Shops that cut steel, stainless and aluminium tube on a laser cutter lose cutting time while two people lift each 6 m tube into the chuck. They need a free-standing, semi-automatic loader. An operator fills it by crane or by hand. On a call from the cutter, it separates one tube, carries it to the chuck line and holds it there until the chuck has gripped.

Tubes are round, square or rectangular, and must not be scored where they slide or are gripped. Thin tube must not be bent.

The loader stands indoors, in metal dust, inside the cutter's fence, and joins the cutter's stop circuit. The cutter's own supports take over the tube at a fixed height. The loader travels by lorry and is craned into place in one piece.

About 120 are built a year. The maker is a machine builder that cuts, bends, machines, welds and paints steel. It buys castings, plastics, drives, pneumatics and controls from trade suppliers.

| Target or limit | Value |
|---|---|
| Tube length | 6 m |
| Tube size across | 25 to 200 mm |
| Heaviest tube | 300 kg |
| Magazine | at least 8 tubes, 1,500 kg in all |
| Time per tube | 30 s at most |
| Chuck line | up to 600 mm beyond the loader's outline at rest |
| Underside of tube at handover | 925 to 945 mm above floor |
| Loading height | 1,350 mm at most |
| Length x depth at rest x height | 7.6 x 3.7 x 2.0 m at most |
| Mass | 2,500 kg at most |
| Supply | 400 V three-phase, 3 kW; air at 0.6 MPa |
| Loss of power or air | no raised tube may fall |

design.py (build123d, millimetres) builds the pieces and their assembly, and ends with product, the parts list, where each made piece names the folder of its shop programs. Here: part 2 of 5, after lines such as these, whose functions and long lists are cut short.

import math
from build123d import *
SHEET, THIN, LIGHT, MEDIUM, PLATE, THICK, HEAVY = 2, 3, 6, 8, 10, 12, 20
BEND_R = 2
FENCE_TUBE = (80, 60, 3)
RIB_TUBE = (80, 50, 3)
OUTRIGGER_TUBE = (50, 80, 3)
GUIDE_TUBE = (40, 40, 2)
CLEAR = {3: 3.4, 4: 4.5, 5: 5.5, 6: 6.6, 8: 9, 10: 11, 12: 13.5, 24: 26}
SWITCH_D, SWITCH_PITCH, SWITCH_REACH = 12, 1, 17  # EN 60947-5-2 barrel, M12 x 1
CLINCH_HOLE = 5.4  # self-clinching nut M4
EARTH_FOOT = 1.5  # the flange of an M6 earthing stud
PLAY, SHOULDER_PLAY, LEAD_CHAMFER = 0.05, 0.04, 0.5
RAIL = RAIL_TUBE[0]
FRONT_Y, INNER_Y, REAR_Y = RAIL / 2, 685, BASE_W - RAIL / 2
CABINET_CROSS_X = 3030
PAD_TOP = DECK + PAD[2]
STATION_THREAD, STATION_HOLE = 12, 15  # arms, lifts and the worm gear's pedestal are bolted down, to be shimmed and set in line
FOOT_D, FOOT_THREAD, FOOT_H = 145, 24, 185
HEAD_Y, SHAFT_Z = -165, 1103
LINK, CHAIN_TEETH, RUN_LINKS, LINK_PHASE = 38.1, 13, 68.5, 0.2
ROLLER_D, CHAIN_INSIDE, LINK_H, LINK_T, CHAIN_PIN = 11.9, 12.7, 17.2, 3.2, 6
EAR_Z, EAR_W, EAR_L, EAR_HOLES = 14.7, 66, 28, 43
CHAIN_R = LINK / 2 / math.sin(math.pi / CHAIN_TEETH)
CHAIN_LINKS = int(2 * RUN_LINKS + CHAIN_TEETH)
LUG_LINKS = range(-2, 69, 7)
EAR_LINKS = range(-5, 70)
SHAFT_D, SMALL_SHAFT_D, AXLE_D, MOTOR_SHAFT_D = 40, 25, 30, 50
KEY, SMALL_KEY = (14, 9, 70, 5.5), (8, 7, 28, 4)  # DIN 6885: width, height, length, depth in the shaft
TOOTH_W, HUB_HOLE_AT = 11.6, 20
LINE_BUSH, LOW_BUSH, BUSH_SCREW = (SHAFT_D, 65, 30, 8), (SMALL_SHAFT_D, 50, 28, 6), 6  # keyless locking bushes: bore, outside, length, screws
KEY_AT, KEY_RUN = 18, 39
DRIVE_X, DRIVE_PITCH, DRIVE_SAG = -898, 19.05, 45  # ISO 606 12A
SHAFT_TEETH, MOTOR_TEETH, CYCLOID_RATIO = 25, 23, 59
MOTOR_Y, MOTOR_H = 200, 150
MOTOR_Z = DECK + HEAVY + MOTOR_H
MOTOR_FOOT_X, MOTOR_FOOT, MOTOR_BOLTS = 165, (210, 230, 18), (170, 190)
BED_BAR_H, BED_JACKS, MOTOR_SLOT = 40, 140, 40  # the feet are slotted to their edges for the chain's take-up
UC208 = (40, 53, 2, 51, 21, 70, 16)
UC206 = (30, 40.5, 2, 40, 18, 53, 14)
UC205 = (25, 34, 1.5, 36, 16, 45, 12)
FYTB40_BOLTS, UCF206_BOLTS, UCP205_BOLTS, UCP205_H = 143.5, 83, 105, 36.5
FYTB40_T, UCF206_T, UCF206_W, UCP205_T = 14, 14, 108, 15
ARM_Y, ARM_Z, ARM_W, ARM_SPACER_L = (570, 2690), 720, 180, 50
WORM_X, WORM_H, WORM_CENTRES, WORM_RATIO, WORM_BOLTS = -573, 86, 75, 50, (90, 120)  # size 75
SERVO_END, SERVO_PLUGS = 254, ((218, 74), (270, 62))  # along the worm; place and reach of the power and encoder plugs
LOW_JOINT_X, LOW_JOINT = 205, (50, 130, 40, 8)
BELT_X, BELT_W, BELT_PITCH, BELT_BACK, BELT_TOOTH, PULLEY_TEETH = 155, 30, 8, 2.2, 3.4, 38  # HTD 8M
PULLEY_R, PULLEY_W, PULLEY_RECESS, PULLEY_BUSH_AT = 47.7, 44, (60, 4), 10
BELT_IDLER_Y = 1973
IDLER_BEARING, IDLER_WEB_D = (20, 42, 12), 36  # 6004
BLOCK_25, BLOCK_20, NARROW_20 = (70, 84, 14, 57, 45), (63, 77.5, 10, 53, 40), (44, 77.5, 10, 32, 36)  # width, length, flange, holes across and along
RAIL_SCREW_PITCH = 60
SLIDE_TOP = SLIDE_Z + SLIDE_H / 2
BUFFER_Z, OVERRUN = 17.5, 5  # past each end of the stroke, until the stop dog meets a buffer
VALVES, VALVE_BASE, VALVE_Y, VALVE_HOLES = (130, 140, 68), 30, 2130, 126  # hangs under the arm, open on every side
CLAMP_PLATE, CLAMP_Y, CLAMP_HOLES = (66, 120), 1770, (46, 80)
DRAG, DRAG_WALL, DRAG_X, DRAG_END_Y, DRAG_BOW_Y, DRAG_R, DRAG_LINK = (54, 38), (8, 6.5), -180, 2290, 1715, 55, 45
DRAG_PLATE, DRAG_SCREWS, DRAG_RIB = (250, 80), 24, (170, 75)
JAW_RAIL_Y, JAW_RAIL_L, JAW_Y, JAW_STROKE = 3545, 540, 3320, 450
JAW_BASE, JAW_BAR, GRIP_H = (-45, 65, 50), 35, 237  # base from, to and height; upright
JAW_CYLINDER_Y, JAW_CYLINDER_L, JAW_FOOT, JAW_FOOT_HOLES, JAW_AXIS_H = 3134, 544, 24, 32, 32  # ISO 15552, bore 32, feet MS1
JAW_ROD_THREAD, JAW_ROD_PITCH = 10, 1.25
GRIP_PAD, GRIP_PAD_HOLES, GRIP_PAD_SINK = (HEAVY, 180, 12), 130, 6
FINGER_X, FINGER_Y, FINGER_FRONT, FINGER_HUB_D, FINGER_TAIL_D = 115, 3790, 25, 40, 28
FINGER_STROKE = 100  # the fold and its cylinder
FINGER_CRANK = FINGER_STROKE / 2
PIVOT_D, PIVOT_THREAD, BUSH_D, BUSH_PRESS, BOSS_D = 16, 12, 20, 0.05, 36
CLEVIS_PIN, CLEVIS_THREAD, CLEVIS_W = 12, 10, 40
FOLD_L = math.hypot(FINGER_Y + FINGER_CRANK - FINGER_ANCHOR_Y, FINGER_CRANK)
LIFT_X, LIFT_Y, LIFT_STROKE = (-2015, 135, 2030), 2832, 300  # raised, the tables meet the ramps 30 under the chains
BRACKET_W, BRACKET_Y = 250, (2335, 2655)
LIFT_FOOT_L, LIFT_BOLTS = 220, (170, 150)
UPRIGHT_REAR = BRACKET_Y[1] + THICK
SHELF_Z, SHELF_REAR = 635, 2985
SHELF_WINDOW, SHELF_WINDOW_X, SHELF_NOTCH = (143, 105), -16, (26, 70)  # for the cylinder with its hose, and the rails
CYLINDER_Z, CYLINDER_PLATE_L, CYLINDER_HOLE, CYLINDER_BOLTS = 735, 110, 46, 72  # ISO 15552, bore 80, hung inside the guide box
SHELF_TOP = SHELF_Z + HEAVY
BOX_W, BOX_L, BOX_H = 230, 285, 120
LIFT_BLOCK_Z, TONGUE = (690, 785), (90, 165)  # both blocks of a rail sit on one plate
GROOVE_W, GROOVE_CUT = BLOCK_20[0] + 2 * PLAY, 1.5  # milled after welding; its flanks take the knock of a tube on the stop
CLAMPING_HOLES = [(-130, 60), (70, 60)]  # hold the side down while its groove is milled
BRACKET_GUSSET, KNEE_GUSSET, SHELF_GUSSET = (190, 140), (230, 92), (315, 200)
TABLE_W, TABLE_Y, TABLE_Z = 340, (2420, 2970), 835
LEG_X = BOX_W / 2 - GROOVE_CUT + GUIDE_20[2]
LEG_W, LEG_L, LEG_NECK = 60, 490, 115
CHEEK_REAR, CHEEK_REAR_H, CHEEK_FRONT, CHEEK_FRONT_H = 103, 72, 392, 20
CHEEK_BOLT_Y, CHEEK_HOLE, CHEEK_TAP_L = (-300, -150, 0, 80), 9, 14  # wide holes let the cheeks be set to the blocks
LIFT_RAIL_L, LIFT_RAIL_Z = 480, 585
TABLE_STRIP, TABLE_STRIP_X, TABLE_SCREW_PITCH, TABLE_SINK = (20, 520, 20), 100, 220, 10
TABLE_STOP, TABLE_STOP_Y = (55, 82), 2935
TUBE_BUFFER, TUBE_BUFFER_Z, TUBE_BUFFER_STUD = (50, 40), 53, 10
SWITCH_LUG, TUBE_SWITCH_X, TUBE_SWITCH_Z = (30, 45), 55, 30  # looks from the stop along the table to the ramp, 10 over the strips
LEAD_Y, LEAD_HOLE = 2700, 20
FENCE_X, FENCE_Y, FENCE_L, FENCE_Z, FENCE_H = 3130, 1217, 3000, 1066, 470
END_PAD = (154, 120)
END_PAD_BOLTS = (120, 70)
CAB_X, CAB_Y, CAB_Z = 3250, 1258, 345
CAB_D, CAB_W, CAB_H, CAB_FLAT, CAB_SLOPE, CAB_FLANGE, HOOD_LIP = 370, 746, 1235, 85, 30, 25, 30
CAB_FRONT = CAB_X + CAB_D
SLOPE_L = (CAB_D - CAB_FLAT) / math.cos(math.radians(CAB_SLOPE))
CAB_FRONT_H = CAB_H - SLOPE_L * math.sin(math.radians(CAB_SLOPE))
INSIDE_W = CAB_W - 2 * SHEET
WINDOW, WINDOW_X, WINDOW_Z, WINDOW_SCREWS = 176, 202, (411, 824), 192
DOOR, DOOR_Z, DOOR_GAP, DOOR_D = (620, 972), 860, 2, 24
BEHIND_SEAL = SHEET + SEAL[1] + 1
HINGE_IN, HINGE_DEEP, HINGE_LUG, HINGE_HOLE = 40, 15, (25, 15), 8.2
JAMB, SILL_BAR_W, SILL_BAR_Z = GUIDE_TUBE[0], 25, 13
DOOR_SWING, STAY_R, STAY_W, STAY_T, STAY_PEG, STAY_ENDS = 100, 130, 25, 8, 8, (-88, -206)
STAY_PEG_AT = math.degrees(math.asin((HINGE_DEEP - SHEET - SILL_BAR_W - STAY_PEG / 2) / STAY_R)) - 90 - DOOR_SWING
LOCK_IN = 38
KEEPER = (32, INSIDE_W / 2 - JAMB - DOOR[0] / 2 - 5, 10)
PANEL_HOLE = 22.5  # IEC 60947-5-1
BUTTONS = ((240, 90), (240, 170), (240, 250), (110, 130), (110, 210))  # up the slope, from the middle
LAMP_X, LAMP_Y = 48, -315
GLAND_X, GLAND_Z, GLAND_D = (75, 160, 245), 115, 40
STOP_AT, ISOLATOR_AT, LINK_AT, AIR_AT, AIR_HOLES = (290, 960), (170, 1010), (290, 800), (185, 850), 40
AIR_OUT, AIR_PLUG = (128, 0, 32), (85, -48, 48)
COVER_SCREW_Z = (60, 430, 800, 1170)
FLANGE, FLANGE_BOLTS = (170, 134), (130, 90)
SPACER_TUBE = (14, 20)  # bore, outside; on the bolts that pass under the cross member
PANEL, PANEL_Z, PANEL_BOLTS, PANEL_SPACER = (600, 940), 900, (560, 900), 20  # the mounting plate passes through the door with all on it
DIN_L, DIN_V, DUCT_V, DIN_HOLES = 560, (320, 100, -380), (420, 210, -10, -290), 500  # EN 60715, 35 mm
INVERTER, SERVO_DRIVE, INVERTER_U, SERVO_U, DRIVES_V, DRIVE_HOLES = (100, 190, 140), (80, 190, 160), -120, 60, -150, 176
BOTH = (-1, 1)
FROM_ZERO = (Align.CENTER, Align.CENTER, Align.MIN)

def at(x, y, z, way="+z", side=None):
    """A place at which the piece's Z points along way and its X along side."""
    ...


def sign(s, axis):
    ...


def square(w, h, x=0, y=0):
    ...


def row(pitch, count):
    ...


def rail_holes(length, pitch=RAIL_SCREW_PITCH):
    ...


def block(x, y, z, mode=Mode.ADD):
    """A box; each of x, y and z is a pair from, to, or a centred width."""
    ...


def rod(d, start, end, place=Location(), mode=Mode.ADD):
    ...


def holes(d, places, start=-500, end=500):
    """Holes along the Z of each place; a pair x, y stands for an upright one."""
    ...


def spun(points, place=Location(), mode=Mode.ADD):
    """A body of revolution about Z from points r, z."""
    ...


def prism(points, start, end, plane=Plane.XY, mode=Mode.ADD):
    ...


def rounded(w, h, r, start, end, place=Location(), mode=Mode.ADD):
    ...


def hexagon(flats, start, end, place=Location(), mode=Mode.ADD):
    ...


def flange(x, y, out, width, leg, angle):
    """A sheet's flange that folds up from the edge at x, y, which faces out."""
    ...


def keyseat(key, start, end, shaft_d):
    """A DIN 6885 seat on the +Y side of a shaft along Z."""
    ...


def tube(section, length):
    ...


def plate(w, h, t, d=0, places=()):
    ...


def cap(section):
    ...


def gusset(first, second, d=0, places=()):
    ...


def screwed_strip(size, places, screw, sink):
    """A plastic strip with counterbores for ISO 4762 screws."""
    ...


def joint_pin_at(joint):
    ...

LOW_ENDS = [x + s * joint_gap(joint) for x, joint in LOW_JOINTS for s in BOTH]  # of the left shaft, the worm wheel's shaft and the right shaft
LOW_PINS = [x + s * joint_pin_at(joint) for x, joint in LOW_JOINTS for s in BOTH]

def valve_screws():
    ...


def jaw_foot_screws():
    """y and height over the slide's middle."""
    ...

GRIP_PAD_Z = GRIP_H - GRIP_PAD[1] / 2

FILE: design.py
def make_finger():
    front, rear, low = FINGER_FRONT, FINGER_FRONT + JAW_BAR, FINGER_HUB_D / 2
    with BuildPart() as part:
        with BuildSketch():
            Circle(FINGER_HUB_D / 2)
            Polygon((0, -low), (rear, -low), (rear, GRIP_H), (front, GRIP_H), (front, 2 * low), (0, low), align=None)
            with Locations((FINGER_CRANK, -FINGER_CRANK)):
                Circle(FINGER_TAIL_D / 2)
                Rectangle(FINGER_TAIL_D, FINGER_CRANK, align=(Align.CENTER, Align.MIN))
        extrude(amount=HEAVY / 2, both=True)
        with Locations((0, 0, HEAVY / 2)):
            CounterSinkHole(BUSH_D / 2, BUSH_D / 2 + LEAD_CHAMFER, counter_sink_angle=90)
        with Locations((FINGER_CRANK, -FINGER_CRANK)):
            Hole(CLEVIS_PIN / 2)
        holes(5, [at(front, GRIP_PAD_Z + v, 0, "+x") for v in row(GRIP_PAD_HOLES, 2)], 0, JAW_BAR)
    return part.part


# Lifts
LIFT_FOOT_Y = BRACKET_Y[1] - LIFT_FOOT_L / 2


def make_lift_base():
    return plate(BRACKET_W, BRACKET_Y[1] - BRACKET_Y[0], THICK, STATION_THREAD, square(*LIFT_BOLTS, 0, LIFT_FOOT_Y - sum(BRACKET_Y) / 2))


def make_lift_foot():
    return plate(BRACKET_W, LIFT_FOOT_L, PLATE, STATION_HOLE, square(*LIFT_BOLTS))


def make_lift_upright():
    return plate(BRACKET_W, SHELF_TOP - PAD_TOP, THICK)


def make_lift_gusset():
    return gusset(*BRACKET_GUSSET)


def make_lift_knee():
    return gusset(*KNEE_GUSSET)


def make_shelf_gusset():
    return gusset(*SHELF_GUSSET)


def make_lift_shelf():
    with BuildPart() as part:
        with BuildSketch():
            Polygon(*((x, y - LIFT_Y) for x, y in ((-BRACKET_W / 2, UPRIGHT_REAR), (BRACKET_W / 2, UPRIGHT_REAR), (BRACKET_W / 2, SHELF_REAR), (-BRACKET_W / 2, SHELF_REAR))), align=None)
            with Locations((SHELF_WINDOW_X, 0)):
                RectangleRounded(*SHELF_WINDOW, 5, mode=Mode.SUBTRACT)
            with Locations((0, LEAD_Y - LIFT_Y)):
                Circle(LEAD_HOLE / 2, mode=Mode.SUBTRACT)
            with GridLocations(BRACKET_W, 0, 2, 1):
                Rectangle(*SHELF_NOTCH, mode=Mode.SUBTRACT)
        extrude(amount=HEAVY)
    return part.part


def make_cylinder_plate():
    with BuildPart() as part:
        with BuildSketch():
            Rectangle(BOX_W - 2 * PLATE, CYLINDER_PLATE_L)
            Circle(CYLINDER_HOLE / 2, mode=Mode.SUBTRACT)
        extrude(amount=THICK)
        with GridLocations(CYLINDER_BOLTS, CYLINDER_BOLTS, 2, 2):  # ISO 15552, bore 80
            Hole(CLEAR[10] / 2)
    return part.part


def guide_box_side():
    """For use inside a BuildPart; the origin lies on the shelf, under the groove for two HGW20 blocks."""
    with BuildSketch() as outline:
        with Locations((UPRIGHT_REAR - LIFT_Y, 0)):
            Rectangle(BOX_L, BOX_H, align=Align.MIN)
        Rectangle(*TONGUE, align=(Align.CENTER, Align.MIN))
    extrude(outline.sketch, PLATE)
    block(GROOVE_W, (0, TONGUE[1]), (PLATE - GROOVE_CUT, PLATE), Mode.SUBTRACT)
    holes(5, [p for z in LIFT_BLOCK_Z for p in square(*BLOCK_20[3:], 0, z - SHELF_TOP)])
    holes(CLEAR[8], CLAMPING_HOLES)


def make_guide_box_side():
    with BuildPart() as part:
        guide_box_side()
    return part.part


def make_left_guide_box_side():
    with BuildPart() as part:
        guide_box_side()
        mirror(about=Plane.YZ, mode=Mode.REPLACE)
    return part.part


def make_guide_box_end():
    return plate(BOX_W - 2 * PLATE, BOX_H, PLATE)


def table_strip_screws():
    return [(s * TABLE_STRIP_X, sum(TABLE_Y) / 2 + v) for s in BOTH for v in row(TABLE_SCREW_PITCH, 3)]


def cheek_bolts():
    return [(s * (LEG_X + THICK / 2), LIFT_Y + v) for s in BOTH for v in CHEEK_BOLT_Y]


def make_lift_table():
    with BuildPart() as part:
        with BuildSketch():
            RectangleRounded(TABLE_W, TABLE_Y[1] - TABLE_Y[0], 5)
        extrude(amount=THICK)
        for d, places in ((5, table_strip_screws()), (CHEEK_HOLE, cheek_bolts()), (CLEAR[12], [(0, LIFT_Y)])):
            with Locations(*((x, y - sum(TABLE_Y) / 2) for x, y in places)):
                Hole(d / 2)
    return part.part


def make_table_cheek():
    leg = LEG_W / 2
    with BuildPart() as part:
        with BuildSketch() as outline:
            Polygon((-CHEEK_FRONT, 0), (-CHEEK_FRONT, -CHEEK_FRONT_H), (-leg, -LEG_NECK + 10), (-leg, -LEG_L), (leg, -LEG_L), (leg, -LEG_NECK),
                    (CHEEK_REAR, -CHEEK_REAR_H), (CHEEK_REAR, 0), align=None)
            fillet([v for v in outline.vertices() if -LEG_L < v.Y < -CHEEK_FRONT_H], 25)
        extrude(amount=THICK)
        with Locations(*((0, LIFT_RAIL_Z - TABLE_Z + v) for v in rail_holes(LIFT_RAIL_L))):
            Hole(5 / 2)
        holes(6, [at(v, 0, THICK / 2, "-y") for v in CHEEK_BOLT_Y], 0, CHEEK_TAP_L)
    return part.part


def make_table_stop():
    return plate(*TABLE_STOP, HEAVY, TUBE_BUFFER_STUD, [(0, TUBE_BUFFER_Z - TABLE_STOP[1] / 2)])


def make_switch_lug():
    return plate(*SWITCH_LUG, LIGHT, SWITCH_D, [(0, TUBE_SWITCH_Z - SWITCH_LUG[1] / 2)])


def make_table_strip():
    return screwed_strip(TABLE_STRIP, [(0, v) for v in row(TABLE_SCREW_PITCH, 3)], 5, TABLE_SINK)


# End plates
def make_end_seat():
    """The end plates are bolted on, so that the line shafts can be drawn out endwise."""
    return plate(*END_PAD, THICK, 10, square(*END_PAD_BOLTS))


def make_end_pad():
    return plate(*END_PAD, PLATE, CLEAR[10], square(*END_PAD_BOLTS))


def make_end_post():
    return tube(RIB_TUBE, FENCE_Z - PAD_TOP - PLATE)


def make_end_plate_rail():
    return tube(FENCE_TUBE, FENCE_L - 2 * THIN)


def make_end_plate_cap():
    return plate(FENCE_TUBE[0], FENCE_H, THIN)


def make_end_plate_rib():
    return tube(RIB_TUBE, FENCE_H - 2 * FENCE_TUBE[1])


def make_end_plate_skin():
    return plate(FENCE_L, FENCE_H, THIN)


# Cabinet
BEND_OUT = BEND_R + SHEET


def make_outrigger():
    return tube(OUTRIGGER_TUBE, CAB_FRONT - THIN - CABINET_CROSS_X - RAIL / 2 - THICK)


def make_outrigger_cap():
    return cap(OUTRIGGER_TUBE)


def make_outrigger_flange():
    return plate(*FLANGE, THICK, CLEAR[12], square(*FLANGE_BOLTS))


def make_clamp_plate():
    return plate(*FLANGE, THICK, 12, square(*FLANGE_BOLTS))


def make_spacer_tube():
    with BuildPart() as part:
        rod(SPACER_TUBE[1], 0, RAIL)
        Hole(SPACER_TUBE[0] / 2)
    return part.part


def side_flange(hand):
    return hand * BEND_OUT, CAB_H / 2, sign(-hand, "x"), CAB_H, CAB_FLANGE - BEND_OUT, 90


def side_panel(hand):
    """Its X runs from the cabinet's back toward hand; the flange takes the back cover."""
    outline = [(BEND_OUT, 0), (CAB_D, 0), (CAB_D, CAB_FRONT_H), (CAB_FLAT, CAB_H), (BEND_OUT, CAB_H)]
    prism([(hand * x, y) for x, y in outline[::hand]], 0, SHEET)
    flange(*side_flange(hand))
    holes(CLINCH_HOLE, [at(0, z, CAB_FLANGE - 10, sign(hand, "x")) for z in COVER_SCREW_Z], 0, SHEET)


def window_screws():
    return [(u, v) for u in row(WINDOW_SCREWS / 2, 3) for v in row(WINDOW_SCREWS / 2, 3) if u or v]


def make_vent_side():
    with BuildPart() as part:
        side_panel(-1)
        with BuildSketch():
            with Locations(*((-WINDOW_X, z) for z in WINDOW_Z)):
                RectangleRounded(WINDOW, WINDOW, 2)
                with Locations(*window_screws()):
                    Circle(CLEAR[3] / 2)
        extrude(amount=SHEET, mode=Mode.SUBTRACT)
    return part.part


def make_gland_side():
    with BuildPart() as part:
        side_panel(1)
        holes(GLAND_D + 0.5, [(x, GLAND_Z) for x in GLAND_X])
        holes(PANEL_HOLE, [STOP_AT, ISOLATOR_AT, LINK_AT])
        holes(CLEAR[5], [(AIR_AT[0] + u, AIR_AT[1]) for u in row(AIR_HOLES, 2)])
    return part.part


def make_cabinet_floor():
    with BuildPart() as part:
        with BuildSketch():
            Rectangle(CAB_D - SHEET, INSIDE_W, align=(Align.MIN, Align.CENTER))
            with Locations(*((0, s * CAB_W / 2) for s in BOTH)):
                Rectangle(2 * BEND_OUT, 2 * CAB_FLANGE, mode=Mode.SUBTRACT)
        extrude(amount=SHEET)
    return part.part


def setback(angle):
    return BEND_OUT * math.tan(math.radians(angle) / 2)


HOOD_PLACE = at(CAB_FRONT, CAB_Y, CAB_Z + CAB_FRONT_H, "-z", "-x") * Rot(0, CAB_SLOPE, 0)
HOOD_TOP = Pos(SLOPE_L, 0, 0) * Rot(0, -CAB_SLOPE, 0) * Pos(CAB_FLAT, 0, 0)
HOOD_FACE = (setback(90 - CAB_SLOPE), SLOPE_L - setback(CAB_SLOPE))
HOOD_FLANGES = [(HOOD_FACE[0], 0, "-x", INSIDE_W, HOOD_LIP - HOOD_FACE[0], 90 - CAB_SLOPE), (HOOD_FACE[1], 0, "+x", INSIDE_W, CAB_FLAT - setback(CAB_SLOPE), CAB_SLOPE)]


def make_cabinet_hood():
    """Lies on its slope, outside down; X runs up the slope."""
    with BuildPart() as part:
        block(HOOD_FACE, INSIDE_W, (0, SHEET))
        for fold in HOOD_FLANGES:
            flange(*fold)
        with Locations(*(HOOD_TOP * Pos(0, s * CAB_W / 2) for s in BOTH)):
            Box(2 * BEND_OUT, 2 * CAB_FLANGE, 4 * SHEET, mode=Mode.SUBTRACT)
        holes(PANEL_HOLE, [*BUTTONS, HOOD_TOP * Pos(-LAMP_X, LAMP_Y)], -SHEET, 2 * SHEET)
    return part.part


def make_cabinet_front():
    with BuildPart() as part:
        with BuildSketch():
            Rectangle(INSIDE_W, CAB_FRONT_H - HOOD_LIP, align=(Align.CENTER, Align.MIN))
            with Locations((0, DOOR_Z - CAB_Z)):
                RectangleRounded(DOOR[0] + 2 * DOOR_GAP, DOOR[1] + 2 * DOOR_GAP, 1, mode=Mode.SUBTRACT)
        extrude(amount=SHEET)
    return part.part


DOOR_FACE = (DOOR[0] - 2 * BEND_OUT, DOOR[1] - 2 * BEND_OUT)
DOOR_FLANGES = ([(s * DOOR_FACE[0] / 2, 0, sign(s, "x"), DOOR_FACE[1] - 2 * SHEET, DOOR_D - BEND_OUT, 90) for s in BOTH]
                + [(0, s * DOOR_FACE[1] / 2, sign(s, "y"), DOOR_FACE[0] - 2 * SHEET, DOOR_D - BEND_OUT, 90) for s in BOTH])


def make_cabinet_door():
    with BuildPart() as part:
        block(*DOOR_FACE, (0, SHEET))
        for fold in DOOR_FLANGES:
            flange(*fold)
        holes(PANEL_HOLE, [(DOOR[0] / 2 - LOCK_IN, 0)])
        holes(HINGE_HOLE, [at(HINGE_IN - DOOR[0] / 2, 0, HINGE_DEEP, "+y")], -DOOR[1], DOOR[1])
    return part.part


def make_hinge_lug():
    """Reaches from the jamb to the hinge, behind the seal."""
    front = HINGE_DEEP - BEHIND_SEAL
    with BuildPart() as part:
        block((front - HINGE_LUG[0], front), (-HINGE_LUG[1], INSIDE_W / 2 - JAMB - DOOR[0] / 2 + HINGE_IN), (0, LIGHT))
        Hole(6 / 2)
    return part.part


def make_door_jamb():
    return tube(GUIDE_TUBE, round(CAB_FRONT_H - HOOD_LIP - SHEET))


def make_sill_bar():
    return plate(SILL_BAR_W, INSIDE_W - 2 * JAMB, LIGHT)


def make_door_stay():
    """An arc about the hinge; its peg meets the sill bar when the door is open."""
    with BuildPart() as part:
        with BuildSketch():
            Circle(STAY_R + STAY_W / 2)
            Circle(STAY_R - STAY_W / 2, mode=Mode.SUBTRACT)
            fan = [Vector(3 * STAY_R, 0).rotate(Axis.Z, angle) for angle in (STAY_ENDS[1], sum(STAY_ENDS) / 2, STAY_ENDS[0])]
            Polygon((0, 0), *((p.X, p.Y) for p in fan), align=None, mode=Mode.INTERSECT)
        extrude(amount=STAY_T)
        with PolarLocations(STAY_R, 1, STAY_PEG_AT):
            Hole(STAY_PEG / 2)
    return part.part


def make_door_keeper():
    """The door shuts against its toe, and the lock's tongue turns in behind it."""
    depth, width, toe = KEEPER
    front, step = BEHIND_SEAL - SHEET, DOOR_D - SHEET
    with BuildPart() as part:
        with BuildSketch():
            Polygon((front, 0), (step, 0), (step, -toe - 5), (depth, -toe - 5), (depth, width), (front, width), align=None)
        extrude(amount=LIGHT)
    return part.part


def cover_screws():
    return [(s * (CAB_W / 2 - CAB_FLANGE + 10), z) for s in BOTH for z in COVER_SCREW_Z]


def make_back_cover():
    with BuildPart() as part:
        with BuildSketch():
            Rectangle(CAB_W, CAB_H, align=(Align.CENTER, Align.MIN))
        extrude(amount=SHEET)
        with Locations(*cover_screws()):
            Hole(CLEAR[4] / 2)
        with Locations(*square(*PANEL_BOLTS, 0, PANEL_Z - CAB_Z)):
            Hole(CLEAR[6] / 2)
    return part.part


def din_screws():
    return [(u, v) for v in DIN_V + DUCT_V for u in row(DIN_HOLES, 2)]


def drive_screws():
    return [(u, DRIVES_V + v) for u in (INVERTER_U, SERVO_U) for v in row(DRIVE_HOLES, 2)]


def make_mounting_plate():
    with BuildPart() as part:
        with BuildSketch():
            RectangleRounded(*PANEL, 5)
        extrude(amount=THIN)
        with GridLocations(*PANEL_BOLTS, 2, 2):
            Hole(CLEAR[6] / 2)
        with Locations(*din_screws(), *drive_screws()):
            Hole(CLINCH_HOLE / 2)
    return part.part


# Standard fasteners
def make_cap_screw(d, length):
    head = {3: 5.5, 4: 7, 5: 8.5, 6: 10, 8: 13, 10: 16, 12: 18}[d]
    with BuildPart() as part:
        rod(d, -length, 0)
        rod(head, 0, d)
        hexagon({3: 2.5, 4: 3, 5: 4, 6: 5, 8: 6, 10: 8, 12: 10}[d], 0.45 * d, d, mode=Mode.SUBTRACT)
    return part.part


def make_button_screw(d, length):
    head, high = {3: (5.7, 1.65), 4: (7.6, 2.2), 6: (10.5, 3.3)}[d]
    with BuildPart() as part:
        spun([(0, -length), (d / 2, -length), (d / 2, 0), (head / 2, 0), (0.45 * head, 0.4 * high), (0.2 * head, high), (0, high)])
    return part.part


def make_flange_screw(d, length):
    """ISO 7380-2."""
    rim, head, high = {5: (11.8, 8.8, 2.75)}[d]
    with BuildPart() as part:
        spun([(0, -length), (d / 2, -length), (d / 2, 0), (rim / 2, 0), (rim / 2, 0.2 * d), (head / 2, 0.2 * d), (0.25 * head, high), (0, high)])
        hexagon(0.6 * d, 0.2 * d, high, mode=Mode.SUBTRACT)
    return part.part


def make_hex_bolt(d, length):
    flats, high = {8: (13, 5.3), 10: (16, 6.4), 12: (18, 7.5)}[d]
    with BuildPart() as part:
        rod(d, -length, 0)
        hexagon(flats, 0, high)
    return part.part


def make_flange_bolt(d, length):
    """DIN 6921; the teeth under its flange, which lock it, are left off"""
    flats, rim, high = {6: (10, 14.2, 6.6), 8: (13, 18, 8.1), 10: (15, 22.3, 9.2), 12: (16, 26.6, 11.5)}[d]
    with BuildPart() as part:
        spun([(0, -length), (d / 2, -length), (d / 2, 0), (rim / 2, 0), (rim / 2, 0.15 * d), (0.6 * flats, 0.3 * d), (0, 0.3 * d)])
        hexagon(flats, 0.3 * d, high)
    return part.part


def make_set_screw(d, length):
    with BuildPart() as part:
        rod(d, -length, 0)
        hexagon(d / 2, -0.4 * length, 0, mode=Mode.SUBTRACT)
    return part.part


def make_nut(d, flats, high):
    with BuildPart() as part:
        hexagon(flats, 0, high)
        Hole(d / 2)
    return part.part


def make_lock_nut(d):
    """ISO 7040."""
    flats, nut, high = {5: (8, 4.7, 6.2), 10: (16, 8.4, 11.4)}[d]
    with BuildPart() as part:
        hexagon(flats, 0, nut)
        spun([(0, nut), (0.47 * flats, nut), (0.4 * flats, high), (0, high)])
        Hole(d / 2)
    return part.part


def make_clinch_nut():
    with BuildPart() as part:
        rod(7.9, 0, 2)
        rod(CLINCH_HOLE, -0.9, 0)
        Hole(4 / 2)
    return part.part


def make_ring(bore, outside, high):
    with BuildPart() as part:
        rod(outside, 0, high)
        Hole(bore / 2)
    return part.part


def make_earth_stud():
    with BuildPart() as part:
        rod(11, 0, EARTH_FOOT)
        rod(6, EARTH_FOOT, 12)
    return part.part


def make_spring_pin(d, length):
    """ISO 8752, as driven in."""
    with BuildPart() as part:
        with BuildSketch():
            Circle(d / 2)
            Circle(0.3 * d, mode=Mode.SUBTRACT)
            Rectangle(1, d, align=(Align.CENTER, Align.MIN), mode=Mode.SUBTRACT)
        extrude(amount=length)
    return part.part


def make_shoulder_screw(d, shoulder, thread, thread_l):
    """The shoulder is f9, as in ISO 7379."""
    head, high = {5: (9, 4), 8: (13, 5.5), 12: (18, 9), 16: (24, 11)}[d]
    with BuildPart() as part:
        rod(thread, -shoulder - thread_l, -shoulder)
        rod(d - SHOULDER_PLAY, -shoulder, 0)
        rod(head, 0, high)
        hexagon(d / 2, 0.4 * high, high, mode=Mode.SUBTRACT)
    return part.part


def make_key(key):
    with BuildPart() as part:
        with BuildSketch():
            SlotOverall(key[2], key[0])
        extrude(amount=key[1])
    return part.part


def make_levelling_foot():
    r, stem = FOOT_D / 2, FOOT_THREAD / 2
    with BuildPart() as part:
        spun([(0, 0), (r - 6, 0), (r - 6, 10), (r, 12), (r, 30), (r - 4, 38), (r - 16, 44), (22, 48), (stem, 48), (stem, FOOT_H), (0, FOOT_H)])
        hexagon(36, 48, 60)
    return part.part


# Bearing units
def race(insert, place=Location(), mode=Mode.ADD, grow=0):
    bore, outside, start, end, middle, race_d, width = insert
    rod(outside + 2 * grow, start - 100 * grow, end, place, mode)
    rod(race_d + 2 * grow, middle - width / 2 - grow, middle + width / 2 + grow, place, mode)


def make_bearing_ring(insert):
    """Inner ring, with the balls' track as a band."""
    with BuildPart() as part:
        race(insert)
        Hole(insert[0] / 2)
        holes(6, [at(0, 0, insert[3] - 5, "+y")], 0, insert[1])
    return part.part


def make_oval_flange_bearing():
    ear = FYTB40_BOLTS / 2
    with BuildPart() as part:
        with BuildSketch():
            Circle(50)
            with GridLocations(FYTB40_BOLTS, 0, 2, 1):
                Circle(15.5)
            for s in BOTH:
                Polygon(*[(s * 24, -43.8), (s * (ear + 7.4), -13.6), (s * (ear + 7.4), 13.6), (s * 24, 43.8)][::s], align=None)
        extrude(amount=FYTB40_T)
        spun([(0, FYTB40_T), (49, FYTB40_T), (46, 36), (0, 36)])
        rod(8, 0, 56, at(0, 0, 25, "+y"))
        rod(76, 33, 36, mode=Mode.SUBTRACT)
        race(UC208, mode=Mode.SUBTRACT, grow=PLAY)
        holes(14, [(x, 0) for x in row(FYTB40_BOLTS, 2)])
    return part.part


def make_square_flange_bearing():
    with BuildPart() as part:
        rounded(UCF206_W, UCF206_W, 12, 0, UCF206_T)
        spun([(0, UCF206_T), (41, UCF206_T), (38, 31), (0, 31)])
        rod(7, 0, 48, at(0, 0, 22, "+y"))
        race(UC206, mode=Mode.SUBTRACT, grow=PLAY)
        holes(12, square(UCF206_BOLTS, UCF206_BOLTS))
    return part.part


def make_pillow_block():
    middle = UC205[4]
    with BuildPart() as part:
        rounded(140, 38, 10, 0, UCP205_T, at(0, -UCP205_H, middle, "+y"))
        rod(69, middle - 11, middle + 11)
        prism([(-41, UCP205_T - UCP205_H), (41, UCP205_T - UCP205_H), (33, 4), (-33, 4)], middle - 9, middle + 9)
        race(UC205, mode=Mode.SUBTRACT, grow=PLAY)
        for x in row(UCP205_BOLTS, 2):
            rounded(19, 13, 6.4, 0, UCP205_T, at(x, -UCP205_H, middle, "+y"), Mode.SUBTRACT)
    return part.part


def make_ball_bearing_inner():
    with BuildPart() as part:
        rod(27, 0, IDLER_BEARING[2])
        Hole(IDLER_BEARING[0] / 2)
    return part.part


def make_ball_bearing_outer():
    with BuildPart() as part:
        rod(IDLER_BEARING[1], 0, IDLER_BEARING[2])
        Hole(27.1 / 2)
    return part.part


def make_universal_joint(joint, bore, crosses=(0,)):
    """DIN 808, with two forks at each cross."""
    d, length, depth, pin = joint
    fork, gap = 0.3 * d, 0.42 * d
    with BuildPart() as part:
        rod(d, -length / 2, length / 2)
        for z in crosses:
            rod(d, z - gap, z + gap, mode=Mode.SUBTRACT)
            for s, way in ((1, "+x"), (-1, "+y")):
                with Locations(Pos(0, 0, z + s * 0.1 * d) * Rot(0, 0, 45 - 45 * s)):
                    Box(0.84 * d, 0.48 * d, gap + fork)
                rod(0.3 * d, -0.46 * d, 0.46 * d, at(0, 0, z, way))
        for s in BOTH:
            rod(bore, s * (length / 2 - depth), s * length / 2, mode=Mode.SUBTRACT)
        holes(pin, [at(0, 0, s * joint_pin_at(joint), "+y") for s in BOTH])
    return part.part


# Chains, sprockets, belts
def keyed_bore(bore, key):
    """A finished bore with its DIN 6885 keyway toward +Y and two M8 set screws."""
    holes(bore, [(0, 0)])
    block(key[0], (0, bore / 2 - key[3] + key[1] + 0.3), 200, Mode.SUBTRACT)
    holes(8, [at(0, 0, HUB_HOLE_AT, way) for way in ("+y", "-x")], 0, 100)


def make_locking_bush(bush):
    """Its ring of screws draws two slit cones together, which clamp the hub to the shaft wherever it has been set."""
    bore, outside, length, screws = bush
    with BuildPart() as part:
        rod(outside, -length, 0)
        Hole(bore / 2)
        for place in PolarLocations((bore + outside) / 4, screws).locations:
            rod(10, 0, BUSH_SCREW, place)
            hexagon(5, BUSH_SCREW / 2, BUSH_SCREW, place, Mode.SUBTRACT)
    return part.part


def pitch_radius(teeth):
    return DRIVE_PITCH / 2 / math.sin(math.pi / teeth)


def make_sprocket(teeth, r, phase, bore, hub, key=None):
    with BuildPart() as part:
        with BuildSketch():
            Circle(r + 4.8)
            with PolarLocations(r, teeth, phase):
                Circle(ROLLER_D / 2 + PLAY, mode=Mode.SUBTRACT)
                Polygon((-2, -5.6), (6, -8.8), (6, 8.8), (-2, 5.6), align=None, mode=Mode.SUBTRACT)
        extrude(amount=TOOTH_W / 2, both=True)
        rod(*hub)
        if key:
            keyed_bore(bore, key)
        else:
            Hole(bore / 2)
    return part.part


def chain_pin(k):
    """The carrying chain's pin k, counted from the top of the head sprocket, about the line shaft."""
    u, half = (k + LINK_PHASE) % CHAIN_LINKS, CHAIN_LINKS / 2
    s, u = (1, u) if u < half else (-1, u - half)
    turn = max(u - RUN_LINKS, 0) * 2 * math.pi / CHAIN_TEETH
    along = (min(u, RUN_LINKS) - RUN_LINKS / 2) * LINK + CHAIN_R * math.sin(turn)
    return Vector(RUN_LINKS * LINK / 2 + s * along, s * CHAIN_R * math.cos(turn))


def between(a, b):
    return Pos((a + b) / 2) * Rot(0, 0, math.degrees(math.atan2(b.Y - a.Y, b.X - a.X)))


def ear_place(k):
    """The top of the ears of link k; X lies across the chain."""
    return between(chain_pin(k), chain_pin(k + 1)) * at(0, EAR_Z, 0, "+y", "+z")


def link_plate(pitch, r, t, pin=0):
    with BuildPart() as part:
        with BuildSketch():
            with BuildLine():
                for s in BOTH:
                    ThreePointArc((s * (pitch - r) / 2, -0.87 * r), (s * (pitch / 2 + r), 0), (s * (pitch - r) / 2, 0.87 * r))
                    ThreePointArc(((r - pitch) / 2, s * 0.87 * r), (0, s * 0.72 * r), ((pitch - r) / 2, s * 0.87 * r))
            make_face()
            if pin:
                with GridLocations(pitch, 0, 2, 1):
                    Circle(pin / 2, mode=Mode.SUBTRACT)
        extrude(amount=t / 2, both=True)
    return part.part.solid()


def plate_middle(k, t):
    """Half the distance between the plates of link k; the odd ones are the outer links."""
    return (CHAIN_INSIDE + t) / 2 + k % 2 * (t - 0.2)


def chain_links(pins, pitch, t):
    """Plates and rollers of a closed chain."""
    plates = (link_plate(pitch, LINK_H / 2, t), link_plate(pitch, LINK_H / 2 - 0.8, t, CHAIN_PIN))
    places = [between(a, b) for a, b in zip(pins, pins[1:] + pins[:1])]
    roller = Solid.make_cylinder(ROLLER_D / 2, CHAIN_INSIDE + 1, Plane.XY.offset(-CHAIN_INSIDE / 2 - 0.5))
    return [place * Pos(0, 0, s * plate_middle(k, t)) * plates[k % 2] for k, place in enumerate(places) for s in BOTH] + [Pos(p) * roller for p in pins]


def chain_ear(root, drilled):
    with BuildPart() as part:
        prism([(root - 1, 3 - EAR_Z), (root + 1, 3 - EAR_Z), (root + 1, -LINK_T), (EAR_W / 2, -LINK_T), (EAR_W / 2, 0), (root - 1, 0)], -EAR_L / 2, EAR_L / 2, Plane.XZ)
        if drilled:
            holes(CLEAR[5], [(EAR_HOLES / 2, 0)])
    return part.part.solid()


def make_carrying_chain():
    ears = {(k, drilled): chain_ear(plate_middle(k, LINK_T), drilled) for k in (0, 1) for drilled in (False, True)}
    with BuildPart() as part:
        add(chain_links([chain_pin(k) for k in range(CHAIN_LINKS)], LINK, LINK_T)
            + [ear_place(k) * Rot(0, 0, turn) * ears[k % 2, k in LUG_LINKS or k < 0] for k in EAR_LINKS for turn in (0, 180)], clean=False)
    return part.part


MOTOR_AT = Vector(MOTOR_Y - HEAD_Y, MOTOR_Z - SHAFT_Z)
TAUT_ANGLE = math.degrees(math.atan2(MOTOR_AT.Y, MOTOR_AT.X)) + 90


def drive_chain_pins():
    """About the line shaft: over its sprocket, down the slack run, round the motor's sprocket and up the taut run."""
    def wrap(centre, teeth, steps):
        return [centre + Vector(pitch_radius(teeth), 0).rotate(Axis.Z, TAUT_ANGLE + k * 360 / teeth) for k in steps]

    def run(a, b, links, sag):
        out = (b - a).normalized().rotate(Axis.Z, -90)
        return [a + (b - a) * (k / links) + out * (4 * sag * k / links * (1 - k / links)) for k in range(1, links)]

    top, low = wrap(Vector(), SHAFT_TEETH, range(12)), wrap(MOTOR_AT, MOTOR_TEETH, range(-10, 1))
    return top + run(top[-1], low[0], 39, DRIVE_SAG) + low + run(low[-1], top[0], 36, 0)


def make_drive_chain():
    with BuildPart() as part:
        add(chain_links(drive_chain_pins(), DRIVE_PITCH, 2.4), clean=False)
    return part.part


def make_belt_pulley():
    with BuildPart() as part:
        rod(2 * PULLEY_R, -PULLEY_W / 2, PULLEY_W / 2)
        with BuildSketch():
            with PolarLocations(PULLEY_R - 0.9, PULLEY_TEETH, 180):
                Circle(2.7)
        extrude(amount=BELT_W / 2 + 1, both=True, mode=Mode.SUBTRACT)
        rod(PULLEY_RECESS[0], PULLEY_W / 2 - PULLEY_RECESS[1], PULLEY_W / 2, mode=Mode.SUBTRACT)
        Hole(LOW_BUSH[1] / 2)
    return part.part


def make_toothed_belt():
    span, r = BELT_IDLER_Y - INNER_Y, PULLEY_R - 0.9
    with BuildPart() as part:
        with BuildSketch():
            with Locations((span / 2, 0)):
                SlotCenterToCenter(span, 2 * (PULLEY_R + BELT_BACK))
                SlotCenterToCenter(span, 2 * PULLEY_R, mode=Mode.SUBTRACT)
            wrap = [Rot(0, 0, k * 360 / PULLEY_TEETH) for k in range(-9, 10)]
            teeth = [turn * Pos(-r, 0) for turn in wrap] + [Pos(span, 0) * turn * Pos(r, 0) for turn in wrap]
            with Locations(*teeth, *(Pos(x, -r) for x in range(3 * BELT_PITCH, span - BELT_PITCH, BELT_PITCH))):
                Circle(BELT_TOOTH - 0.9)
        extrude(amount=BELT_W / 2, both=True)
    return part.part


def make_belt_clamp():
    with BuildPart() as part:
        block(*CLAMP_PLATE, (-PLATE, 0))
        block(BELT_W + 2, 200, (-BELT_BACK - 2 * PLAY, 0), Mode.SUBTRACT)
        holes(5.4, [at(0, v, -BELT_BACK - 0.9, "+x") for v in row(BELT_PITCH, 14)], -BELT_W / 2 - 1, BELT_W / 2 + 1)
        holes(6, square(*CLAMP_HOLES))
    return part.part

# Index gear motor; Z runs along its shaft from the sprocket, Y is up
def make_reducer_housing():
    w, length, t = MOTOR_FOOT
    with BuildPart() as part:
        spun([(0, 55), (48, 55), (55, 62), (55, 100), (0, 100)])
        rod(240, 105, 232)
        prism([(0, 0), (-120, 0), (-100, -MOTOR_H), (100, -MOTOR_H), (120, 0)], 105, 225)
        rod(200, 98, 105)
        rounded(length, w, 8, 0, t, at(0, -MOTOR_H, MOTOR_FOOT_X, "+y"))
        rod(MOTOR_SHAFT_D + 2 * PLAY, 0, 80, mode=Mode.SUBTRACT)
        rod(80 + 2 * PLAY, 70 - PLAY, 150 + PLAY, mode=Mode.SUBTRACT)
        rod(170, 150, 232, mode=Mode.SUBTRACT)
        for u, v in square(length, MOTOR_BOLTS[0], 0, MOTOR_FOOT_X):
            rounded(2 * MOTOR_SLOT, 14, 6.9, 0, t, at(u, -MOTOR_H, v, "+y"), Mode.SUBTRACT)
    return part.part


def make_reducer_pin_ring():
    with BuildPart() as part:
        with BuildSketch(Plane.XY.offset(232)):
            Circle(125)
            Circle(96, mode=Mode.SUBTRACT)
            with PolarLocations(95, 30):
                Circle(4)
        extrude(amount=30)
        rod(34, -6, 6, at(0, 136, 247, "+x"))
        holes(18, [at(0, 138, 247, "+x")], -10, 10)
    return part.part


def make_reducer_output():
    """Shaft with its bearings, carrier and eight drive pins."""
    with BuildPart() as part:
        rod(MOTOR_SHAFT_D, -25, 70)
        rod(80, 70, 150)
        rod(70, 150, 210)
        rod(150, 210, 230)
        with Locations((0, 0, 230)), PolarLocations(58, 8):
            Cylinder(8, 31, align=FROM_ZERO)
        rod(22, 214, 230, mode=Mode.SUBTRACT)
        keyseat(KEY, KEY_AT - KEY[2] / 2, KEY_AT + KEY[2] / 2, MOTOR_SHAFT_D)
    return part.part


def make_cycloid_disc():
    with BuildPart() as part:
        rod(180, 0, 13)
        Hole(56.1 / 2)
        with PolarLocations(58, 8):
            Hole(8)
    return part.part


def make_reducer_eccentric():
    with BuildPart() as part:
        rod(21.9, 216, 233)
        rod(56, 233, 261)
        rod(24, 237, 261, mode=Mode.SUBTRACT)
    return part.part


def make_index_motor_stator():
    with BuildPart() as part:
        spun([(0, 262), (124, 262), (124, 274), (92, 290), (80, 290), (80, 430), (0, 430)])
        with BuildSketch(Plane.XY.offset(290)):
            with PolarLocations(84, 28):
                Rectangle(12, 4)
        extrude(amount=138)
        rounded(100, 110, 10, 70, 135, at(0, 20, 345, "+x"))
        prism([(100, 270), (130, 270), (130, 280), (86, 340), (80, 340), (80, 280)], -6, 6, Plane.YZ)
        rod(30 + 2 * PLAY, 262, 430, mode=Mode.SUBTRACT)
        rod(83, 296 - PLAY, 410 + PLAY, mode=Mode.SUBTRACT)
    return part.part


def make_index_motor_rotor():
    """With its brake disc and fan."""
    with BuildPart() as part:
        rod(24, 237, 262)
        rod(30, 262, 505)
        rod(82, 296, 410)
        rod(110, 434, 442)
        rod(150, 488, 491)
        with BuildSketch(Plane.XY.offset(491)):
            with PolarLocations(50, 8):
                Rectangle(48, 2)
        extrude(amount=18)
    return part.part


def make_index_motor_brake():
    with BuildPart() as part:
        rod(140, 430, 480)
        Hole(16)
        rod(112, 433.7, 442.3, mode=Mode.SUBTRACT)
    return part.part


def make_fan_cowl():
    """With two rolled beads, and a grille inside a raised ring."""
    beads = [point for z in (492, 468) for point in ((97, z + 4), (95, z + 2), (95, z - 2), (97, z - 4))]
    with BuildPart() as part:
        spun([(0, 525), (70, 525), (72, 528), (78, 528), (80, 525), (93, 515), (97, 500), *beads, (97, 450), (93, 446), (93, 430), (78, 430), (78, 432), (91, 432), (91, 500), (88, 513), (79, 523), (0, 523)])
        grille = [(x, y) for x in row(12, 11) for y in row(12, 11) if max(abs(x), abs(y)) > 12 and math.hypot(x, y) < 64]
        with Locations(Pos(0, 0, 524) * Rot(0, 0, 45)), Locations(*grille):
            Box(8, 8, 4, mode=Mode.SUBTRACT)
    return part.part


# Transfer gear motor; Z runs along its output shaft, Y is up, the servo motor lies toward -X
WORM_AXIS = at(0, WORM_CENTRES, 0, "-x")


def make_worm_housing():
    with BuildPart() as part:
        rounded(160, 172, 14, -44, 44)
        rounded(150, 84, 14, -44, 44, Pos(0, WORM_CENTRES))
        rod(104, -60, 60)
        rod(70, -84, 100, WORM_AXIS)
        rounded(104, 104, 14, 100, 112, WORM_AXIS)
        for s in BOTH:
            block((s * 48, s * 80), (-WORM_H, 100), 112)
        for y in (-WORM_H, -40, 40, 70):
            block(160, (y, y + 8), 112)
        for s in BOTH:
            for v in row(31, 3):
                block((s * 72, s * 80), (20 - WORM_H, 14), (v - 13, v + 13), Mode.SUBTRACT)
            holes(8, [Pos(0, 0, s * 60) * place for place in PolarLocations(43, 8, 22.5).locations], -8, 8)
        holes(11, square(128, 120, 0, -2))
        rod(2 * WORM_CENTRES - 28, -20 - PLAY, 20 + PLAY, mode=Mode.SUBTRACT)
        rod(45 + 2 * PLAY, -60, 60, mode=Mode.SUBTRACT)
        rod(30 + 2 * PLAY, -70, 112, WORM_AXIS, Mode.SUBTRACT)
        holes(8, [at(v, -WORM_H, u, "+y") for u, v in square(*WORM_BOLTS)], 0, 18)
    return part.part


def make_worm_wheel():
    with BuildPart() as part:
        rod(2 * WORM_CENTRES - 31, -20, 20)
        rod(45, -66, 66)
        rod(SMALL_SHAFT_D, LOW_ENDS[1] - WORM_X, LOW_ENDS[2] - WORM_X)
        holes(LOW_JOINT[3], [at(0, 0, x - WORM_X, "+y") for x in LOW_PINS[1:3]])
    return part.part


def make_worm():
    with BuildPart() as part:
        rod(30, -68, 110, WORM_AXIS)
        rod(19, 75, 110, WORM_AXIS, Mode.SUBTRACT)
    return part.part


def servo_plug(d, k):
    rod(d, 0, SERVO_PLUGS[k][1], at(-SERVO_PLUGS[k][0], WORM_CENTRES, 0, "-y"))


def make_servo_stator():
    with BuildPart() as part:
        rounded(104, 104, 14, 112, 126, WORM_AXIS)
        rounded(96, 96, 34, 126, SERVO_END - 14, WORM_AXIS)
        rod(102, SERVO_END - 14, SERVO_END, WORM_AXIS)
        for u, v in square(76, 76):
            rod(14, 126, SERVO_END - 8, WORM_AXIS * Pos(u, v))
        servo_plug(22, 0)
        rod(25 + 2 * PLAY, 112, SERVO_END, WORM_AXIS, Mode.SUBTRACT)
        rod(53, 135 - PLAY, SERVO_END - 25 + PLAY, WORM_AXIS, Mode.SUBTRACT)
    return part.part


def make_servo_rotor():
    """With the encoder's disc."""
    with BuildPart() as part:
        rod(19, 75, 112, WORM_AXIS)
        rod(25, 112, SERVO_END + 8, WORM_AXIS)
        rod(52, 135, SERVO_END - 25, WORM_AXIS)
        rod(44, SERVO_END + 8, SERVO_END + 10, WORM_AXIS)
    return part.part


def make_servo_encoder():
    with BuildPart() as part:
        spun([(0, 0), (48, 0), (46, 28), (42, 32), (0, 32)], WORM_AXIS * Pos(0, 0, SERVO_END))
        servo_plug(16, 1)
        rod(60, SERVO_END, SERVO_END + 20, WORM_AXIS, Mode.SUBTRACT)
    return part.part


# Linear guides; each rail lies along Y on z = 0
def rail_section(guide, grow=0):
    w, h = guide[0] / 2 + grow, guide[1] + grow
    half = [(w, -grow), (w, 0.35 * guide[1]), (w - 2.5, 0.45 * guide[1]), (w - 2.5, 0.6 * guide[1]), (w, 0.7 * guide[1]), (w, h)]
    return half + [(-x, z) for x, z in reversed(half)]


def make_profile_rail(guide, length, pitch=RAIL_SCREW_PITCH):
    with BuildPart() as part:
        prism(rail_section(guide), -length / 2, length / 2, Plane.XZ)
        with Locations(*((0, v, guide[1]) for v in rail_holes(length, pitch))):
            CounterBoreHole(CLEAR[guide[3]] / 2, guide[4] / 2, guide[5])
    return part.part


def make_guide_block(guide, size, hole, depth=None):
    """A flanged block has its holes through the flange; a narrow one has blind holes of this depth."""
    w, length, t, across, along = size
    with BuildPart() as part:
        block(w if depth else across - 2 * guide[3], length, (5, guide[2] - 0.5))
        block(w, along + 14, (guide[2] - t, guide[2]))
        prism(rail_section(guide, PLAY), -length, length, Plane.XZ, Mode.SUBTRACT)
        holes(hole, square(across, along), guide[2] - (depth or t), guide[2])
    return part.part


def make_buffer(size, stud, stud_l):
    with BuildPart() as part:
        rod(size[0], 0, size[1])
        rod(stud, -stud_l, 0)
    return part.part


def drag_links(path):
    """For use inside a BuildPart: hollow links along a path in the YZ plane."""
    with BuildSketch(Plane(path @ 0, (1, 0, 0), path % 0)) as section:
        Rectangle(*DRAG)
        Rectangle(DRAG[0] - 2 * DRAG_WALL[0], DRAG[1] - 2 * DRAG_WALL[1], mode=Mode.SUBTRACT)
    sweep(section.sketch, path)


def drag_chain_end(z):
    """The end link's two screw holes, and the window over them."""
    y = DRAG_END_Y - DRAG_PLATE[1] / 4
    holes(CLEAR[5], [(u, y) for u in row(DRAG_SCREWS, 2)], z - DRAG[1] / 2, z)
    block(DRAG[0] - 2 * DRAG_WALL[0], (y - 10, y + 10), (z, z + DRAG[1] / 2), Mode.SUBTRACT)


DRAG_HIGH, DRAG_LOW = SLIDE_TOP + PLATE + DRAG[1] / 2, ARM_Z + DRAG[1] / 2 + 0.5
DRAG_PATH = ((DRAG_END_Y, DRAG_HIGH), (DRAG_END_Y - 120, DRAG_HIGH), (DRAG_BOW_Y, DRAG_LOW + 121), (DRAG_BOW_Y, DRAG_LOW), (DRAG_END_Y - DRAG_LINK - OVERRUN - 0.5, DRAG_LOW))


def drag_path():
    with BuildLine(Plane.YZ) as path:
        FilletPolyline(*DRAG_PATH, radius=DRAG_R)
    return path.wire()


def make_drag_chain():
    path = drag_path()
    with BuildPart() as part:
        drag_links(path)
        links = [Location(Plane(path @ u, (1, 0, 0), path % u)) for u in (s / path.length for s in range(70, int(path.length) - 20, DRAG_LINK))]
        with Locations(*links):
            Box(DRAG[0] - 2 * DRAG_WALL[0] - 2, DRAG[1] + 6, 18, mode=Mode.SUBTRACT)
        holes(12, [link * at(s * DRAG[0] / 2, 0, 0, "+x") for link in links for s in BOTH], -1.5, 1.5)
        drag_chain_end(DRAG_HIGH)
    return part.part


def make_drag_chain_anchor():
    z = ARM_Z + DRAG[1] / 2
    with BuildPart() as part:
        drag_links(Edge.make_line((0, DRAG_END_Y - DRAG_LINK, z), (0, DRAG_END_Y, z)))
        drag_chain_end(z)
    return part.part


# Air cylinders; each rod points along Z
def profile_barrel(bore, side, cap_l, length, rod_d, boss):
    """ISO 15552 barrel under z = 0 with two push-in fittings toward +Y and its reed switches."""
    rounded(side - 5, side - 5, side / 4, -length, 0)
    for u, v in square(0.76 * side, 0.76 * side):
        rod(0.2 * side, -length, 0, Pos(u, v))
    for z in (-length, -cap_l):
        rounded(side, side, 4, z, z + cap_l)
        rod(14, 0, side / 2 + 14, at(0, 0, z + cap_l / 2, "+y"))
    for z in (-length + cap_l + 10, -cap_l - 35):
        block(6, (0, side / 2 + 1), (z, z + 25))
    rod(boss, 0, 16)
    rod(bore + 2 * PLAY, cap_l - length, -cap_l, mode=Mode.SUBTRACT)
    rod(rod_d + 2 * PLAY, -cap_l, 16, mode=Mode.SUBTRACT)


LIFT_CAP, LIFT_BARREL = 38, 128 + LIFT_STROKE
LIFT_ROD_END, LIFT_JOINT_TAP_L = 46, 16  # ISO 15552 WH; the rod's thread is female, so that a short floating joint fits under the table


def make_lift_barrel():
    with BuildPart() as part:
        profile_barrel(80, 95, LIFT_CAP, LIFT_BARREL, 25, 45)
        holes(10, square(CYLINDER_BOLTS, CYLINDER_BOLTS), -18, 0)
    return part.part


def make_lift_rod():
    """With piston and floating joint."""
    top = TABLE_Z - CYLINDER_Z
    with BuildPart() as part:
        rod(80, LIFT_CAP - LIFT_BARREL, -LIFT_CAP - LIFT_STROKE)
        rod(25, -LIFT_CAP - LIFT_STROKE, LIFT_ROD_END)
        spun([(0, LIFT_ROD_END), (22, LIFT_ROD_END), (22, top - 25), (15, top - 12), (15, top), (0, top)])
        rod(12, top - LIFT_JOINT_TAP_L, top, mode=Mode.SUBTRACT)
    return part.part


JAW_CAP = 28
JAW_ROD_L = JAW_Y + JAW_BASE[0] - JAW_CYLINDER_Y
JAW_ROD_END, JAW_JOINT_L = 26, 60  # ISO 15552 WH; floating joint with its lock nut


def make_jaw_barrel():
    """With its two foot mounts toward -Y, and a stroke sensor along its back, by which the PLC knows where the jaw has met the tube."""
    with BuildPart() as part:
        for z, s in ((0, 1), (-JAW_CYLINDER_L, -1)):
            block(45, (-JAW_AXIS_H, 0), (z, z + s * 4))
            block(45, (-JAW_AXIS_H, 4 - JAW_AXIS_H), (z, z + s * (JAW_FOOT + 9)))
        profile_barrel(32, 45, JAW_CAP, JAW_CYLINDER_L, 12, 26)
        block(6, (19, 23.5), (JAW_CAP + 10 - JAW_CYLINDER_L, -JAW_CAP - 10))
        holes(7, [at(v, -JAW_AXIS_H, y - JAW_CYLINDER_Y, "+y") for y, v in jaw_foot_screws()], 0, 4)
    return part.part


def make_jaw_rod():
    """With piston and floating joint."""
    with BuildPart() as part:
        rod(32, JAW_CAP - JAW_CYLINDER_L, -JAW_CAP - JAW_STROKE)
        rod(12, -JAW_CAP - JAW_STROKE, JAW_ROD_L - JAW_JOINT_L)
        hexagon(17, JAW_ROD_L - JAW_JOINT_L, JAW_ROD_L)
        rod(30, JAW_ROD_L - 44, JAW_ROD_L - 12)
        rod(JAW_ROD_THREAD, JAW_ROD_L, JAW_ROD_L + 14)
    return part.part


FOLD_PISTON, FOLD_PORTS = 35, (50, 220)
FOLD_BORE = (70, 70 + FOLD_PISTON + FINGER_STROKE)


def make_finger_barrel():
    """Swings on the eye at its origin; the end lock in its head holds the finger upright, with or without air."""
    with BuildPart() as part:
        rod(69, 35, FOLD_BORE[1] + 45)
        rod(22, 0, 46, at(0, 0, FOLD_BORE[1] + 28, "+y"))
        block(HEAVY, 30, (0, 35))
        rod(30, -HEAVY / 2, HEAVY / 2, at(0, 0, 0, "+x"))
        for z in FOLD_PORTS:
            rod(12, 0, 46, at(0, 0, z, "-y"))
        holes(PIVOT_D, [at(0, 0, 0, "+x")])
        rod(63 + 2 * PLAY, FOLD_BORE[0] - 0.5, FOLD_BORE[1] + 0.5, mode=Mode.SUBTRACT)
        rod(20 + 2 * PLAY, FOLD_BORE[1], FOLD_L, mode=Mode.SUBTRACT)
    return part.part


def make_finger_rod():
    """With piston and clevis."""
    with BuildPart() as part:
        rod(63, FOLD_BORE[1] - FOLD_PISTON, FOLD_BORE[1])
        rod(20, FOLD_BORE[1], FOLD_L - 50)
        block(CLEVIS_W, 26, (FOLD_L - 66, FOLD_L))
        rod(26, -CLEVIS_W / 2, CLEVIS_W / 2, at(0, 0, FOLD_L, "+x"))
        block(HEAVY + 0.4, 30, (FOLD_L - 42, FOLD_L + 20), Mode.SUBTRACT)
        holes(CLEVIS_PIN, [at(0, 0, FOLD_L, "+x")])
    return part.part


def make_valve_block():
    """Three valves of size 14, the jaw's regulator and the bus node lie across its manifold."""
    w, length, h = VALVES
    with BuildPart() as part:
        block(w, length, (-VALVE_BASE, 0))
        for v in row(16, 3):
            block(110, (v - 39, v - 25), (-h, -VALVE_BASE))
        block(80, (-6, 16), (-h, -VALVE_BASE))
        block(w, (18, 55), (-h, -VALVE_BASE))
        holes(CLEAR[5], [(x, y - VALVE_Y) for x, y in valve_screws()])
    return part.part


def make_air_unit():
    """Shut-off valve and filter regulator with gauge, then the exhaust valve with its silencer and plug; Z points away from the cabinet."""
    with BuildPart() as part:
        block(110, 44, (0, 60))
        rod(44, 0, 120, at(0, 0, 32, "-y"))
        rod(36, 0, 70, at(0, 0, 32, "+y"))
        rod(42, 60, 82)
        block((55, 115), (-30, 90), (0, 64))
        rod(24, 0, 90, at(AIR_PLUG[0], 0, 18, "-y"))
        rod(15, 0, 30, at(*AIR_PLUG, "+y"))
        rod(16, -68, AIR_OUT[0], at(0, 0, AIR_OUT[2], "+x"))
        holes(5, [(u, 0) for u in row(AIR_HOLES, 2)], 0, 10)
    return part.part


# Electrics
def make_barrel_switch(reach=SWITCH_REACH):
    """With its lock nut, by which its reach is set."""
    with BuildPart() as part:
        rod(SWITCH_D, -reach, 30)
        hexagon(17, 0, 4)
    return part.part


def make_earth_terminal():
    with BuildPart() as part:
        rod(12, 0, 0.8)
        block((0, 12), 5, (0, 0.8))
        rod(5, 11, 20, at(0, 0, 2.5, "+x"))
        Hole(6.4 / 2)
    return part.part


def make_cutter_socket():
    with BuildPart() as part:
        rod(22, -25, 0)
        rod(28, 0, 4)
        rod(23, 4, 20)
        rod(18, 6, 20, mode=Mode.SUBTRACT)
        block(3, (7, 10), (6, 20))
    return part.part


def make_push_button():
    with BuildPart() as part:
        rod(22, -45, 0)
        spun([(0, 0), (13, 0), (12, 1.5), (0, 1.5)])
    return part.part


def make_stop_button():
    with BuildPart() as part:
        rod(22, -45, 0)
        spun([(0, 0), (15, 0), (15, 12), (10, 14), (10, 22), (20, 22), (20, 30), (12, 35), (0, 36)])
    return part.part


def make_isolator():
    with BuildPart() as part:
        rod(22, -60, 0)
        rounded(64, 64, 6, 0, 10)
        block(12, 50, (10, 32))
    return part.part
